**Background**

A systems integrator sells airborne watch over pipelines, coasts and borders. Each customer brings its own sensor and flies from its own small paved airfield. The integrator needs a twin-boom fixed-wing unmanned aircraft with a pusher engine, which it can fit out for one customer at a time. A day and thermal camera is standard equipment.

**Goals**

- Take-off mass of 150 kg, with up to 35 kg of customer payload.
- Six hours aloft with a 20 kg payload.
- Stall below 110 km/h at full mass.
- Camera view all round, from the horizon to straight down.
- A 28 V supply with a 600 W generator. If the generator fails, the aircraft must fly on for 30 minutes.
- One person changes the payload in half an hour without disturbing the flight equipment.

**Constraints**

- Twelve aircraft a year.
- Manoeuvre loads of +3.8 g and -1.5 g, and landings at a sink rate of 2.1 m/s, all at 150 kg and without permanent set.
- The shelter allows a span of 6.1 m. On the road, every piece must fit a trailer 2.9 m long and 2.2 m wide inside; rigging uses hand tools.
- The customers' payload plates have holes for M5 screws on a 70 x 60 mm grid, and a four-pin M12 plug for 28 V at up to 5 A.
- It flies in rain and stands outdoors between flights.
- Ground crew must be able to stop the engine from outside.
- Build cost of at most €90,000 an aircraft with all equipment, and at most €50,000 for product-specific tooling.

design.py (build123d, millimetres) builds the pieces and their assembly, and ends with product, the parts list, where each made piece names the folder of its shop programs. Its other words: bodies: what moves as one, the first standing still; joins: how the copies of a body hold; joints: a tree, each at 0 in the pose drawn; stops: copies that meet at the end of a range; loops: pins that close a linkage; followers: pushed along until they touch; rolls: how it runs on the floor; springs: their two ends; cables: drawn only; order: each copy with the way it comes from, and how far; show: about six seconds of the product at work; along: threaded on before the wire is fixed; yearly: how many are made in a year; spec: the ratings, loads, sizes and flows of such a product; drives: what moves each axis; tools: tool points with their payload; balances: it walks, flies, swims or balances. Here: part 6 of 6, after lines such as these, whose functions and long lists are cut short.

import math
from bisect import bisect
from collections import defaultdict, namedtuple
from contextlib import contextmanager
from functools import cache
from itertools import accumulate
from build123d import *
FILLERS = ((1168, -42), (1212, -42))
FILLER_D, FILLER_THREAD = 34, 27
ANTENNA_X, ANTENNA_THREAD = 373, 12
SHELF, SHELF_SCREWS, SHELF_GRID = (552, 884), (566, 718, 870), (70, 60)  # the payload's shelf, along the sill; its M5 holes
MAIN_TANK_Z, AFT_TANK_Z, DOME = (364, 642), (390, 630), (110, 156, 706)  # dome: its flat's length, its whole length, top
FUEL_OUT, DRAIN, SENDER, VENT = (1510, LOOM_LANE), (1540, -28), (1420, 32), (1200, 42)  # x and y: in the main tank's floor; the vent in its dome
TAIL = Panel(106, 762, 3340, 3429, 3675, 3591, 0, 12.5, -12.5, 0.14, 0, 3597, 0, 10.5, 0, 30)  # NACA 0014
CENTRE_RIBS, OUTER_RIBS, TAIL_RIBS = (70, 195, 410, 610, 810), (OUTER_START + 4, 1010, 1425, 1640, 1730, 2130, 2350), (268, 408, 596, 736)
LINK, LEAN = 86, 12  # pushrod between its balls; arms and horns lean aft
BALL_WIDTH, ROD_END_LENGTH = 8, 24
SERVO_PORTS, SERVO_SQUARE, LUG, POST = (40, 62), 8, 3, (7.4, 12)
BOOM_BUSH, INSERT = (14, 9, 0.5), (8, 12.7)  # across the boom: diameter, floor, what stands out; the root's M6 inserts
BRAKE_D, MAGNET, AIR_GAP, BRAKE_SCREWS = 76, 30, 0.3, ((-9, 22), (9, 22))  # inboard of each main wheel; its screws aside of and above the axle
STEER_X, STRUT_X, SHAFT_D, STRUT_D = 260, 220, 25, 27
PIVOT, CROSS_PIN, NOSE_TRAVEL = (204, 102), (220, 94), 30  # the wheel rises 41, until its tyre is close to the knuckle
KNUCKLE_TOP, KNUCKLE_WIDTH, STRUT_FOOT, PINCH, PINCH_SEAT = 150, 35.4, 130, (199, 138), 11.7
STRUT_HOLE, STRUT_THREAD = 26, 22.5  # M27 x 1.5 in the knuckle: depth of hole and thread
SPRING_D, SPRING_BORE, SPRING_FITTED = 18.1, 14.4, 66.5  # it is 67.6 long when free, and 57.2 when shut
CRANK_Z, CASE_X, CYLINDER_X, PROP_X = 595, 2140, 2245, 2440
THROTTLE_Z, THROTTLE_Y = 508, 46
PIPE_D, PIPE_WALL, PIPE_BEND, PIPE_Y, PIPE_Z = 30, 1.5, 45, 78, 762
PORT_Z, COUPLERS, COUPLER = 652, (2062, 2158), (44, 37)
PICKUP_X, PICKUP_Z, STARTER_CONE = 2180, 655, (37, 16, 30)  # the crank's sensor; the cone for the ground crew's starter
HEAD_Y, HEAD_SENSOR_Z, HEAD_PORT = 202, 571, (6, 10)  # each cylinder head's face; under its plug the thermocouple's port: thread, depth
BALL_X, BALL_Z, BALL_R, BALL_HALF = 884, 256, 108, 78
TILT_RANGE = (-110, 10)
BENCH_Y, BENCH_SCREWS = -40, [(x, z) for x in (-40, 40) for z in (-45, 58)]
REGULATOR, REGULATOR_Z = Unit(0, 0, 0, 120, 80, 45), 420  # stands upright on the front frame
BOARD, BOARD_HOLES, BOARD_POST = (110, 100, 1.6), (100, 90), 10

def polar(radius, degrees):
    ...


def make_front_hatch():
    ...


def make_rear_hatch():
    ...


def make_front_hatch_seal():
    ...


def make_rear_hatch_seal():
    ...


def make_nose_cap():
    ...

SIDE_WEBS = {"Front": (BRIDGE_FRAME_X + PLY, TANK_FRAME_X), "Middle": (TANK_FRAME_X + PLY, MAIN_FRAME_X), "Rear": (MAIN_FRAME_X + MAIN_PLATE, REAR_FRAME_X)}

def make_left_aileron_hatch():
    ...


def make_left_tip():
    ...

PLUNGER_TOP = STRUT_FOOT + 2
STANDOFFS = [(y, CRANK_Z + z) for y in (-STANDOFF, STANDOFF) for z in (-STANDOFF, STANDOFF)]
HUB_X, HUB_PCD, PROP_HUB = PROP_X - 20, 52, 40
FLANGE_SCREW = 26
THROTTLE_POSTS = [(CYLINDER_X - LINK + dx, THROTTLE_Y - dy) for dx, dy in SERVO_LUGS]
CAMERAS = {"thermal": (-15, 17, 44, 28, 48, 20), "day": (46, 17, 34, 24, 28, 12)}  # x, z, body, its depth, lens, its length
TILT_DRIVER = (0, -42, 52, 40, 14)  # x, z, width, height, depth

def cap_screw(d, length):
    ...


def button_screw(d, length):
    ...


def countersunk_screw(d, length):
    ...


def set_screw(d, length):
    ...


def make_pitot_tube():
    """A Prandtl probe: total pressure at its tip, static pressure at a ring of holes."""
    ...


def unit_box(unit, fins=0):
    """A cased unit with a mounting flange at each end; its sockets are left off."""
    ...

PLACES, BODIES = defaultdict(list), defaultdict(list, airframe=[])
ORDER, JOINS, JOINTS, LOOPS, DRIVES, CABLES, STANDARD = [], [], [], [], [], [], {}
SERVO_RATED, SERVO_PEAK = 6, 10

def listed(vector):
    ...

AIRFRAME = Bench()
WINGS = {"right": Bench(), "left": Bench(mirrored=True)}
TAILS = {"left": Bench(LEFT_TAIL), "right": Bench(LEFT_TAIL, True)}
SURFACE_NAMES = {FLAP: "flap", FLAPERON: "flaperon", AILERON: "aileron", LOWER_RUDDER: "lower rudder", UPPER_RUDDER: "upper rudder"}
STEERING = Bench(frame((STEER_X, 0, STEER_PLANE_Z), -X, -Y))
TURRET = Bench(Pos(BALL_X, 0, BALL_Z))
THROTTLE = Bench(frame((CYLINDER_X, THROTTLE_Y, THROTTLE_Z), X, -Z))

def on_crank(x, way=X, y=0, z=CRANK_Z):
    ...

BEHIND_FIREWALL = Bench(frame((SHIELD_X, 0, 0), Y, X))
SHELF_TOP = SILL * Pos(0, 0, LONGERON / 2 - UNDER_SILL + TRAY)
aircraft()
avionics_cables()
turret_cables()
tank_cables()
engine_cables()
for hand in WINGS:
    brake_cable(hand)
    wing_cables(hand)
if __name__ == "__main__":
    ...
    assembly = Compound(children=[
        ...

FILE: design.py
        *[place * part for part in [make_left_aileron_hatch()] for place in PLACES["Left aileron hatch"]],  # Left aileron hatch
        *[place * part for part in [make_left_tip()] for place in PLACES["Left tip"]],  # Left tip
        *[place * part for part in [unit_box(REGULATOR, 7)] for place in PLACES["Regulator"]],  # Regulator
        *[place * part for part in [make_nose_cap()] for place in PLACES["Nose cap"]],  # Nose cap
        *[place * part for part in [make_pitot_tube()] for place in PLACES["Pitot tube"]],  # Pitot tube
        *[place * part for part in [make_front_hatch_seal()] for place in PLACES["Front hatch seal"]],  # Front hatch seal
        *[place * part for part in [make_rear_hatch_seal()] for place in PLACES["Rear hatch seal"]],  # Rear hatch seal
        *[place * part for part in [make_front_hatch()] for place in PLACES["Front hatch"]],  # Front hatch
        *[place * part for part in [make_rear_hatch()] for place in PLACES["Rear hatch"]],  # Rear hatch
        *[place * part for part in [button_screw(4, 8)] for place in PLACES["Button screw M4x8"]],  # Button screw M4x8
        *[place * part for part in [button_screw(4, 14)] for place in PLACES["Button screw M4x14"]],  # Button screw M4x14
        *[place * part for part in [button_screw(5, 8)] for place in PLACES["Button screw M5x8"]],  # Button screw M5x8
        *[place * part for part in [button_screw(5, 12)] for place in PLACES["Button screw M5x12"]],  # Button screw M5x12
        *[place * part for part in [button_screw(8, 16)] for place in PLACES["Button screw M8x16"]],  # Button screw M8x16
        *[place * part for part in [cap_screw(3, 6)] for place in PLACES["Cap screw M3x6"]],  # Cap screw M3x6
        *[place * part for part in [cap_screw(3, 8)] for place in PLACES["Cap screw M3x8"]],  # Cap screw M3x8
        *[place * part for part in [cap_screw(3, 10)] for place in PLACES["Cap screw M3x10"]],  # Cap screw M3x10
        *[place * part for part in [cap_screw(3, 16)] for place in PLACES["Cap screw M3x16"]],  # Cap screw M3x16
        *[place * part for part in [cap_screw(4, 8)] for place in PLACES["Cap screw M4x8"]],  # Cap screw M4x8
        *[place * part for part in [cap_screw(4, 12)] for place in PLACES["Cap screw M4x12"]],  # Cap screw M4x12
        *[place * part for part in [cap_screw(4, 16)] for place in PLACES["Cap screw M4x16"]],  # Cap screw M4x16
        *[place * part for part in [cap_screw(4, 20)] for place in PLACES["Cap screw M4x20"]],  # Cap screw M4x20
        *[place * part for part in [cap_screw(4, 25)] for place in PLACES["Cap screw M4x25"]],  # Cap screw M4x25
        *[place * part for part in [cap_screw(5, 16)] for place in PLACES["Cap screw M5x16"]],  # Cap screw M5x16
        *[place * part for part in [cap_screw(6, 16)] for place in PLACES["Cap screw M6x16"]],  # Cap screw M6x16
        *[place * part for part in [cap_screw(6, 20)] for place in PLACES["Cap screw M6x20"]],  # Cap screw M6x20
        *[place * part for part in [cap_screw(6, 25)] for place in PLACES["Cap screw M6x25"]],  # Cap screw M6x25
        *[place * part for part in [cap_screw(8, 12)] for place in PLACES["Cap screw M8x12"]],  # Cap screw M8x12
        *[place * part for part in [cap_screw(8, 45)] for place in PLACES["Cap screw M8x45"]],  # Cap screw M8x45
        *[place * part for part in [cap_screw(8, 55)] for place in PLACES["Cap screw M8x55"]],  # Cap screw M8x55
        *[place * part for part in [cap_screw(8, 60)] for place in PLACES["Cap screw M8x60"]],  # Cap screw M8x60
        *[place * part for part in [cap_screw(8, 70)] for place in PLACES["Cap screw M8x70"]],  # Cap screw M8x70
        *[place * part for part in [cap_screw(8, 100)] for place in PLACES["Cap screw M8x100"]],  # Cap screw M8x100
        *[place * part for part in [cap_screw(8, 110)] for place in PLACES["Cap screw M8x110"]],  # Cap screw M8x110
        *[place * part for part in [cap_screw(8, 150)] for place in PLACES["Cap screw M8x150"]],  # Cap screw M8x150
        *[place * part for part in [countersunk_screw(3, 6)] for place in PLACES["Countersunk screw M3x6"]],  # Countersunk screw M3x6
        *[place * part for part in [set_screw(3, 6)] for place in PLACES["Set screw M3x6"]],  # Set screw M3x6
    ])


# ======== Product

ALUMINIUM, HARD_ALUMINIUM, STAINLESS, ALLOY_STEEL = "aluminium 6061-T6", "aluminium 7075-T6", "stainless steel 304", "alloy steel 42CrMo4"
GREY, BLACK, RED, HARD_COAT = "#a9b2b2 paint", "#1d201f paint", "#8c2420 paint", "#686b64 anodised aluminium"
HATCHES = [f"{side} {name} hatch".capitalize() for name in SURFACE_NAMES.values() for side in WINGS]
RIBS = [f"{name} rib {k + 1}" for name, stations in (("Centre", CENTRE_RIBS), ("Outer", OUTER_RIBS), ("Tail", TAIL_RIBS)) for k in range(len(stations))]


def made(material, finish, *names):
    return {name: {"folder": name.lower().replace(" ", "_"), "material": material, "finish": finish} for name in names}


def both(*names):
    return [f"{side} {name}".capitalize() for name in names for side in WINGS]


def thread(male, d, pitch, start, end):
    return {"male": male, "d": d, "pitch": pitch, "from": listed(start), "to": listed(end)}


def bought(name, material, finish, grams, *threads):
    return {"bought": name, "material": material, "finish": finish, "grams": grams, **({"threads": list(threads)} if threads else {})}


def camera_threads(size):
    return [thread(False, 3, 0.5, (side * (size / 2 - 6), 0, 0), (side * (size / 2 - 6), 0, 7)) for side in (-1, 1)]


SERVO_NAME = f"brushless servo actuator 28 V, {SERVO_RATED} N m, {SERVO_PEAK} N m peak, RS-485, IP54"
ENGINE_NAME = "two-stroke boxer twin petrol motor 290 cc, 17 kW at 6500 rpm, with carburettor"
GENERATOR_NAME = "permanent-magnet generator, three-phase, 600 W"
PAN_MOTOR, TILT_MOTOR = "frameless gimbal motor, stator 70 x 10, rotor bore 40, 0.75 N m", "frameless gimbal motor, stator 60 x 10, rotor bore 33, 0.5 N m"
PAN_BEARING, ENCODER_NAME = "thin section bearing 50 x 66 x 8, four-point, 5 kN", "absolute magnetic ring encoder 60, bore 33, 18 bit, 5 V"
STOP_SWITCH, MASTER_BREAKER = "sealed toggle switch, M12 bush, on-off, 10 A 28 V", "toggle switch and circuit breaker, M12 bush, on-off, 30 A 32 V"
FOAM, SEALING_STRIP = "two-part rigid polyurethane pour foam, 32 kg/m3", "T-section sealing strip 14, EPDM sponge"
SLIP_RING, ROD_END = "capsule slip ring 22, 12 ways, 2 A, with video channel", "female rod end M4, bore 4"

PIECES = {
    **made("PC", GREY, "Pod right", "Pod left", "Front hatch", "Rear hatch", "Centre upper skin", "Centre lower skin", *both("upper skin", "lower skin", "tail outer skin", "tail inner skin"),
           "Flap", "Flaperon", "Aileron", "Ruddervator", "Wing end rib", "Tail end rib"),
    **made("PA12", GREY, "Nose cap", "Wing cover", "Rear deck", "Bay hatch", "Lower cowl", *both("cowl", "tip", "boom nose", "boom sleeve", "tail root", "tail top"), *HATCHES, "Boom cap", "Yoke", "Ball front", "Ball rear"),
    **made("PC", "clear", "Keel strap"),
    **made("PA12", "white plastic", "Steering bracket", "Joiner nose"),
    **made("PA6", "#d9d4bd plastic", "Main tank", "Aft tank", "Tank link", "Vent link"),
    **made("plywood", "birch", "Bridge frame", "Tank frame", "Tank cradle", "Gear frame", "Rear frame", "Centre web", "Outer web", "Tail web", *RIBS[2:]),
    **made(ALUMINIUM, "aluminium", "Front frame", "Nose frame", "Firewall", "Nose tray", "Payload tray", "Bay tray", "Plug panel", "Nut tab", "Nut strip", "Joiner nut", "Front wing bush", "Rear wing bush",
           "Wing hinge", "Tail hinge", "Long arm", "Short arm", "Steering arm", "Inner boom rib", "Boom socket", "Socket plate", "Boom ferrule", "Leg spacer", "Leg clamp", "Axle cap",
           "Main wheel spacer", "Nose wheel spacer", "Nose axle collar", "Steering block", "Engine plate", "Engine standoff", "Propeller washer", "Sensor bench", "Tilt housing", "Tilt shaft",
           "Pan housing", "Pan shaft", "Pan cover", "Filler neck", "Main frame", "Receiver tray", "Payload shelf", "Lower longeron", "Upper longeron", "Lower end plug", "Upper end plug",
           *[f"{name} side web" for name in SIDE_WEBS], "Plug stalk"),
    **made(ALUMINIUM, "black anodised aluminium", "Filler cap"),
    **made(ALUMINIUM, GREY, "Boom rib"),
    **made(ALUMINIUM, BLACK, "Front boom bush", "Rear boom bush"),
    **made(ALUMINIUM, RED, "Wing horn", "Tail horn"),
    **made("aluminium 5052-H32", BLACK, "Boom"),
    **made(HARD_ALUMINIUM, "aluminium", "Centre spar", "Spar doubler", "Joiner", "Outer spar", "Rear beam", "Tail spar", "Wing rail", "Bolt anchor", "Gear plate", *RIBS[:2]),
    **made(HARD_ALUMINIUM, HARD_COAT, "Steering shaft", "Offset clamp", "Nose strut", "Knuckle", "Fork plate"),
    **made(ALUMINIUM, HARD_COAT, "Main rim", "Nose rim"),
    **made(ALLOY_STEEL, GREY, "Main leg"),
    **made(ALLOY_STEEL, "steel", "Main axle", "Fork pin", "Plunger"),
    **made(STAINLESS, "stainless steel", "Heat shield", "Counterweight", "Flap wire", "Flaperon wire", "Aileron wire", "Ruddervator wire", "Silencer can", "Silencer end", "Silencer stub",
           "Silencer stack", "Silencer foot", "Silencer baffle", "Silencer box", "Box floor", "Box roof", "Pipe shield"),
    **made(STAINLESS, "copper", "Header", "Header flange", "Middle pipe", "Front elbow"),
    **made("FR4", "green", "Power board", "Flight board"),
    **{name: {"bought": norm} for name, norm in STANDARD.items()},
    **{name: {"bought": norm} for name, norm in (
        ("Tapping screw", "TAPPING 2.9x9.5"), ("Long tapping screw", "TAPPING 2.9x22"), ("Pushrod", "ROD M4x60"), ("Lock nut", "ISO4035 M4"), ("Thin nut M12", "ISO4035 M12"),
        ("Switch nut", "ISO4035 M12x1"), ("Locking nut M8", "ISO7040 M8"), ("Axle nut", "ISO7040 M12"),
        ("Washer M8", "ISO7089 M8"), ("Washer M12", "ISO7089 M12"), ("Wing dowel", "ISO2338 12x40"), ("Tail dowel", "ISO2338 10x40"))},
    **{f"Bearing {size} {ring} ring": {"bought": f"BEARING {size}"} for size in (608, 6002, 6805) for ring in ("inner", "outer")},
    "Servo case": bought(SERVO_NAME, "aluminium", "black anodised aluminium", 250),
    "Servo output": bought(SERVO_NAME, "steel", "steel", 8, thread(False, 5, 0.8, (0, 4.2, 0), (0, 15, 0))),
    "Arm washer": bought("large or penny washer ISO7093 M5, 15 x 1, zinc steel", "mild steel", "zinc steel", 1.2),
    "Rod end": bought(ROD_END, "steel", "blackened steel", 8, thread(False, 4, 0.7, (0, 0, -ROD_END_LENGTH), (0, 0, 13 - ROD_END_LENGTH))),
    "Rod end ball": bought(ROD_END, "steel", "steel", 2.5),
    "Main tyre": bought("solid aircraft tyre 154 x 44, for a split rim 68", "rubber", "black rubber", 420),
    "Nose tyre": bought("solid aircraft tyre 114 x 32, for a split rim 48", "rubber", "black rubber", 170),
    "Nose spring": bought("friction ring spring 18.1 x 14.4, 26 elements, 5 kN, greased", "spring steel", "steel", 47),
    "Brake magnet": bought("electromagnetic wheel brake 76, 15 N m, 28 V 20 W: magnet body with lining", "steel", "blackened steel", 560,
                           *[thread(False, 5, 0.8, (x, up, 0), (x, up, 10)) for x, up in BRAKE_SCREWS]),
    "Brake armature": bought("armature disc 76 with spring plate, for a wheel brake", "steel", "blackened steel", 190),
    "Hinge bush": bought("composite dry bush 4 x 5.5 x 5", "bronze with PTFE lining", "bronze", 0.4),
    "Tail insert": bought("brass heat-set insert M6 x 12.7, knurl 8.4, for a hole of 8", "brass", "brass", 2.5, thread(False, 6, 1, (0, 0, 0), (0, 0, -INSERT[1]))),
    "Rivet nut": bought("flush blind rivet nut M4 x 10, for a hole of 6", "stainless steel", "stainless steel", 1.2, thread(False, 4, 0.7, (0, 0, 0), (0, 0, -10))),
    "Centre foam": bought(FOAM, "rigid PU foam", "#e6dcae plastic", 750),
    **{name: bought(FOAM, "rigid PU foam", "#e6dcae plastic", 365) for name in both("wing foam")},
    "Front hatch seal": bought(SEALING_STRIP, "EPDM foam rubber", "#555a5a rubber", 25),
    "Rear hatch seal": bought(SEALING_STRIP, "EPDM foam rubber", "#555a5a rubber", 25),
    "Bay hatch seal": bought(SEALING_STRIP, "EPDM foam rubber", "#555a5a rubber", 8),
    "Edge strip": bought("rubber edge strip 12 x 1", "NBR rubber", "black rubber", 2),
    "Steering bush": bought("flanged composite bush 25 x 28 x 11.5, flange 35", "mild steel strip with sintered bronze and PTFE lining", "tin-plated steel", 15),
    "Engine": bought(ENGINE_NAME, "aluminium", "aluminium", 5500, *[thread(False, 8, 1.25, (CASE_X, y, z), (CASE_X + 18, y, z)) for y, z in STANDOFFS],
                     *[thread(False, 6, 1, (CYLINDER_X, y + dy, PORT_Z), (CYLINDER_X, y + dy, PORT_Z - 16)) for y in (-PIPE_Y, PIPE_Y) for dy in (-FLANGE_SCREW, FLANGE_SCREW)],
                     thread(False, 8, 1, (PICKUP_X, 0, PICKUP_Z), (PICKUP_X, 0, PICKUP_Z - 16)),
                     *[thread(False, HEAD_PORT[0], 1, *[(CYLINDER_X, side * y, HEAD_SENSOR_Z) for y in (HEAD_Y, HEAD_Y - HEAD_PORT[1])]) for side in (-1, 1)],
                     *[thread(False, 3, 0.5, (x, y, THROTTLE_Z + LUG / 2), (x, y, THROTTLE_Z + LUG / 2 + 10)) for x, y in THROTTLE_POSTS]),
    "Crankshaft": bought(ENGINE_NAME, "steel", "steel", 1700, thread(False, 8, 1.25, (CASE_X - 46, 0, CRANK_Z), (CASE_X - 28, 0, CRANK_Z)),
                         *[thread(False, 8, 1.25, *[(on_crank(x) * Pos(*polar(HUB_PCD / 2, a))).position for x in (HUB_X, HUB_X - 18)]) for a in range(0, 360, 60)]),

    "Throttle lever": bought(ENGINE_NAME, "steel", "steel", 35, thread(False, 4, 0.7, *[(polar(TAIL.arm, 90 - LEAN)[0], y, polar(TAIL.arm, 90 - LEAN)[1]) for y in (4, 10)])),
    "Crank sensor": bought("Hall crank position sensor M8 x 1, 5 V", "stainless steel", "stainless steel", 18, thread(True, 8, 1, (0, 0, 0), (0, 0, -14))),
    "Head sensor": bought("cylinder head temperature sensor, thermocouple type K, M6, 400 C", "stainless steel", "stainless steel", 7, thread(True, HEAD_PORT[0], 1, (0, 0, 0), (0, 0, -8))),
    "Generator fuses": bought("sealed fuse box, three-phase, 3 x 25 A 58 V", "plastic", "black plastic", 60),
    "Generator stator": bought(GENERATOR_NAME, "laminated silicon steel", "copper", 520),
    "Generator rotor": bought(GENERATOR_NAME, "steel", "blackened steel", 640),
    "Engine buffer": bought("rubber buffer mount 30 x 20 M8, stud 20 mm and tapped hole", "rubber", "black rubber", 44, thread(True, 8, 1.25, (0, 0, 0), (0, 0, -20)), thread(False, 8, 1.25, (0, 0, 20), (0, 0, 13))),
    "Camera buffer": bought("rubber buffer mount 15 x 15 M4, stud 10 mm and tapped hole", "rubber", "black rubber", 8, thread(True, 4, 0.7, (0, 0, 0), (0, 0, -10)), thread(False, 4, 0.7, (0, 0, 15), (0, 0, 11))),
    "Propeller": bought("carbon pusher propeller 30 x 18 inch, six bolts", "carbon fibre", "black", 480),
    "Coupler": bought("flexible steel exhaust joint, bellows under braid between two cuffs, bore 30 x 44", "stainless steel", "stainless steel", 60),
    "Insulating wrap": bought("glass-fibre insulating tape 50 x 2.5, two layers, with binding wire", "glass-fibre fabric", "#cfc8b8 plastic", 130),
    "Header wrap": bought("glass-fibre insulating tape 25 x 2, two layers, with binding wire", "glass-fibre fabric", "#4a4038 plastic", 15),
    "Cap seal": bought("NBR flat seal 24 x 33 x 1.5", "NBR rubber", "black rubber", 1),
    "Band clamp": bought("band hose clip 37", "stainless steel", "blackened steel", 9),
    "Grommet": bought("rubber grommet for a hole of 26, bore 20", "rubber", "black rubber", 6),
    "Motor lead bush": bought("rubber cable bush, grommet for a hole of 6, bore 3.5", "rubber", "black rubber", 0.2),
    "Encoder lead bush": bought("rubber cable sleeve, grommet for a hole of 6, bore 3.5", "rubber", "black rubber", 0.3),
    "Brake lead bush": bought("rubber cable bush, grommet for a hole of 6, bore 3.5", "rubber", "black rubber", 0.2),
    "Vent bush": bought("NBR rubber hose bush, grommet for a hole of 9, bore 6.2", "NBR rubber", "black rubber", 0.3),
    "Loom bush": bought("rubber cable sleeve, grommet for a hole of 8, bore 5.6", "rubber", "black rubber", 0.9),
    "Ceramic spacer": bought("steatite insulating spacer 16 x 6.6 x 6", "ceramic", "white plastic", 3),
    "Hose tail": bought("bonded elbow with barb for 8 mm fuel hose", "brass", "brass", 22),
    "Vent valve": bought("tank vent elbow with float and rollover valve", "acetal", "white plastic", 8),
    "Drain valve": bought("push-to-sample fuel drain valve 12", "aluminium", "aluminium", 9),
    "Level sender": bought("ultrasonic fuel level sender, bonded outside the tank, 5 V", "plastic", "black plastic", 20),
    "Fuel valve": bought("solenoid fuel shut-off valve, normally closed, outlet below, 28 V 6 W", "aluminium", "aluminium", 140),
    "Pitot tube": bought("pitot-static probe 10 x 70", "aluminium", RED, 14),
    "Antenna": bought("blade and whip antenna, UHF and S band, M12 stud", "glass fibre", "#3a3d3a plastic", 140, thread(True, ANTENNA_THREAD, 1.75, (0, 0, 0), (0, 0, 14))),
    "Stop switch": bought(STOP_SWITCH, "plastic", "nickel", 21, thread(True, 12, 1, (0, 0, 0), (0, 0, 12))),
    "Stop switch lever": bought(STOP_SWITCH, "brass", "nickel", 5),
    "Master breaker": bought(MASTER_BREAKER, "plastic", "nickel", 50, thread(True, 12, 1, (0, 0, 0), (0, 0, 12))),
    "Master breaker lever": bought(MASTER_BREAKER, "brass", "nickel", 5),
    "Panel socket": bought("M12 panel socket, 4 pins, T-coded, 12 A 63 V", "brass", "nickel", 21, thread(True, 16, 1.5, (0, 0, 0), (0, 0, -12)), thread(False, 12, 1, (0, 0, 4), (0, 0, -5))),
    "Tail socket": bought("M12 socket for potting, plain shank 16, 4 pins, T-coded, 12 A 63 V", "brass", "nickel", 21, thread(False, 12, 1, (0, 0, 4), (0, 0, -5))),
    "Cable plug": bought("M12 cable plug, 4 pins, T-coded, 12 A 63 V", "plastic", "black plastic", 18, thread(True, 12, 1, (0, 0, 0), (0, 0, -8))),
    "Board post": bought("brass board post M3 x 10, with a stud", "brass", "brass", 2, thread(True, 3, 0.5, (0, 0, 0), (0, 0, -6)),
                         thread(False, 3, 0.5, (0, 0, BOARD_POST), (0, 0, BOARD_POST - 7))),
    "Battery": bought("sealed lead-acid aircraft battery 24 V 13.6 Ah", "plastic", "black plastic", 13000),
    "Radio": bought("data-link radio with Ethernet and serial ports, 28 V 30 W", "aluminium", "aluminium", 520),
    "Video encoder": bought("video encoder with Ethernet, 28 V 8 W", "aluminium", "black anodised aluminium", 210),
    "Gimbal driver": bought("three-phase servo drive 28 V 20 A", "aluminium", "black anodised aluminium", 110),
    "Satellite receiver": bought("GNSS receiver with patch antenna 5 V 1 W", "plastic", "white plastic", 50),
    "Regulator": bought("rectifier, regulator and battery charger 28 V 600 W", "aluminium", "black anodised aluminium", 720),
    "Ignition box": bought("twin CDI ignition and engine control unit 28 V 15 W", "aluminium", "aluminium", 240),
    "Fuel pump": bought("fuel pump with filter 28 V 12 W", "aluminium", "aluminium", 310),
    "Pan stator": bought(PAN_MOTOR, "laminated silicon steel", "copper", 192),
    "Pan rotor": bought(PAN_MOTOR, "steel ring with neodymium magnets", "nickel", 72),
    "Tilt stator": bought(TILT_MOTOR, "laminated silicon steel", "copper", 138),
    "Tilt rotor": bought(TILT_MOTOR, "steel ring with neodymium magnets", "nickel", 54),
    "Pan bearing inner ring": bought(PAN_BEARING, "bearing steel", "steel", 32),
    "Pan bearing outer ring": bought(PAN_BEARING, "bearing steel", "steel", 42),
    "Encoder reader": bought(ENCODER_NAME, "FR4", "green", 12),
    "Encoder ring": bought(ENCODER_NAME, "steel", "steel", 20),
    "Slip ring case": bought(SLIP_RING, "plastic", "black plastic", 20),
    "Slip ring rotor": bought(SLIP_RING, "plastic", "black plastic", 8),
    "Thermal camera": bought("thermal camera core 640 x 512 with lens, 28 V 4 W", "aluminium", "black anodised aluminium", 190, *camera_threads(CAMERAS["thermal"][2])),
    "Day camera": bought("colour camera with lens, 28 V 3 W", "aluminium", "black anodised aluminium", 70, *camera_threads(CAMERAS["day"][2])),
    "Tilt driver": bought("three-phase servo drive with gyro 28 V 15 A", "aluminium", "aluminium", 45, *camera_threads(TILT_DRIVER[2])),
    "Thermal window": bought("germanium window 58 x 3", "germanium", "#4a1c24 plastic", 42),
    "Day window": bought("coated glass window 44 x 3", "glass", "#101214 plastic", 11),
}
PIECES["Filler neck"]["threads"] = [thread(False, FILLER_THREAD, 1.5, (0, 0, 3), (0, 0, -12))]
PIECES["Filler cap"]["threads"] = [thread(True, FILLER_THREAD, 1.5, (0, 0, -3), (0, 0, -12))]
PIECES["Knuckle"]["threads"] = [thread(False, STRUT_D, 1.5, (STRUT_X, 0, KNUCKLE_TOP), (STRUT_X, 0, KNUCKLE_TOP - STRUT_THREAD))]
PIECES["Nose strut"]["threads"] = [thread(True, STRUT_D, 1.5, (0, 0, STRUT_FOOT), (0, 0, STRUT_FOOT + STRUT_THREAD))]


def surfaces_at(angle, *names, opposed=False):
    return {f"{side} {name}": -angle if opposed and side == "left" else angle for name in names for side in WINGS}


RUDDERS = ("lower rudder", "upper rudder")

product = {
    "name": "G-STAR twin-boom pusher UAV",
    "yearly": 12,
    "pieces": PIECES,
    "bodies": dict(BODIES),
    "joins": JOINS,
    "joints": JOINTS,
    "loops": LOOPS,
    "stops": [{"joint": "nose link", "at": angle, "between": ["Fork pin-2", "Knuckle-1"]} for angle in (0, NOSE_TRAVEL)]
             + [{"joint": "tilt", "at": angle, "between": [half, "Yoke-1"]} for angle, half in zip(TILT_RANGE, ("Ball rear-1", "Ball front-1"))],
    "followers": [{"joint": "plunger", "between": ["Plunger-1", "Fork pin-2"], "toward": -1}],
    "springs": [{"copy": "Nose spring-1", "from": ["nose leg", [STRUT_X, 0, PLUNGER_TOP + SPRING_FITTED]], "to": ["plunger", [STRUT_X, 0, PLUNGER_TOP]]}],
    "rolls": {"along": [-1, 0, 0], "wheels": [["nose wheel", "Nose tyre-1"], ["right wheel", "Main tyre-1"], ["left wheel", "Main tyre-2"]]},
    "drives": DRIVES,
    "balances": True,
    "tools": [{"on": "Sensor bench-1", "at": [BALL_X, BENCH_Y, BALL_Z], "payload_kg": 0.3},  # a further sensor in the ball
              {"on": "Payload shelf-1", "at": listed((SHELF_TOP * Pos(sum(SHELF) / 2, SHELF_GRID[1] / 2)).position), "payload_kg": 35}],  # with fuel, 60 kg at most; of more than 10 kg, a third goes on the bay tray for balance
    # Rails. 28 V bus: from the 600 W generator through its 25 A phase fuses and the regulator (21 A), with the 24 V battery floating on it through the 30 A master breaker;
    #   each has a 30 A fuse on the power board. The battery flies the aircraft home for 30 minutes; prop the tail before it is lifted out.
    #   Fused branches: each wing 10 A (3 servos of 2.5 A peak), each tail half 7.5 A (2 servos), engine 5 A, flight board 15 A.
    #   On the flight board each load has a quick fuse of its own: controller 1 A, gimbal 3 A, encoder 1 A, each radio 2 A, steering 3 A, brakes 3 A, both payload sockets together 7.5 A.
    #   5 V 2 A and 3.3 V 0.5 A: converters on the flight board, for its controller, inertial and pressure sensors, the level sender and the satellite receiver.
    # Servos have their own drivers and sensors; each cable carries 28 V, return and the RS-485 pair, and runs on from servo to servo:
    #   power board > plug panel > flap > boom rib > flaperon > aileron; power board > plug panel > plug stalk > tail root > lower > upper ruddervator;
    #   flight board > steering; power board > ignition box > throttle. The flight board pulses both wheel brakes, 390 N together.
    # Engine: the ignition box reads the crank sensor and both head sensors, and feeds both plugs, the fuel pump and the fuel valve. The stop switch lies in its 28 V branch, and so stops
    #   the propeller and shuts off the fuel. The ground crew's starter turns it by the cone, with the brakes on.
    # Camera: flight board > gimbal driver > pan motor and pan encoder; gimbal driver > slip ring (two ways a pole) > tilt driver > tilt motor, tilt encoder
    #   and both cameras. Video returns through the slip ring to the encoder, and goes by Ethernet to the radios > antenna; the flight board has a serial line to each.
    #   Two hoses lead from the pitot-static probe to the airspeed sensor and the barometer. Both boards are lacquered.
    "cables": CABLES,
    "order": ORDER,
    "show": [
        {"move": {**surfaces_at(20, "aileron", "flaperon", opposed=True), **surfaces_at(25, *RUDDERS), "pan": -90, "tilt": -45, "steering": 25, "propeller": 360}, "seconds": 1.2},
        {"move": {**surfaces_at(-20, "aileron", "flaperon", opposed=True), **surfaces_at(-25, *RUDDERS), "pan": -200, "tilt": -90, "steering": -25, "propeller": 1080}, "seconds": 1.4},
        {"move": {**surfaces_at(0, "aileron", *RUDDERS), **surfaces_at(20, "flap", "flaperon"), "pan": -90, "tilt": -15, "steering": 0, "throttle": 40, "propeller": 2160}, "seconds": 1.2},
        {"move": {**surfaces_at(-15, *RUDDERS), "roll": 1500, "propeller": 5040}, "seconds": 2.4, "steady": True}],
    "spec": {"grams": 90000, "volts": 28, "watts": 600,  # empty mass: an estimate for a take-off mass of 150 kg
             "flows": [{"of": "petrol", "bar": 0.1, "in": [*FILLERS[0], DOME[2] - 18], "out": [FUEL_OUT[0] + 20, FUEL_OUT[1], MAIN_TANK_Z[0] - 7], "bore": 4}]},
}
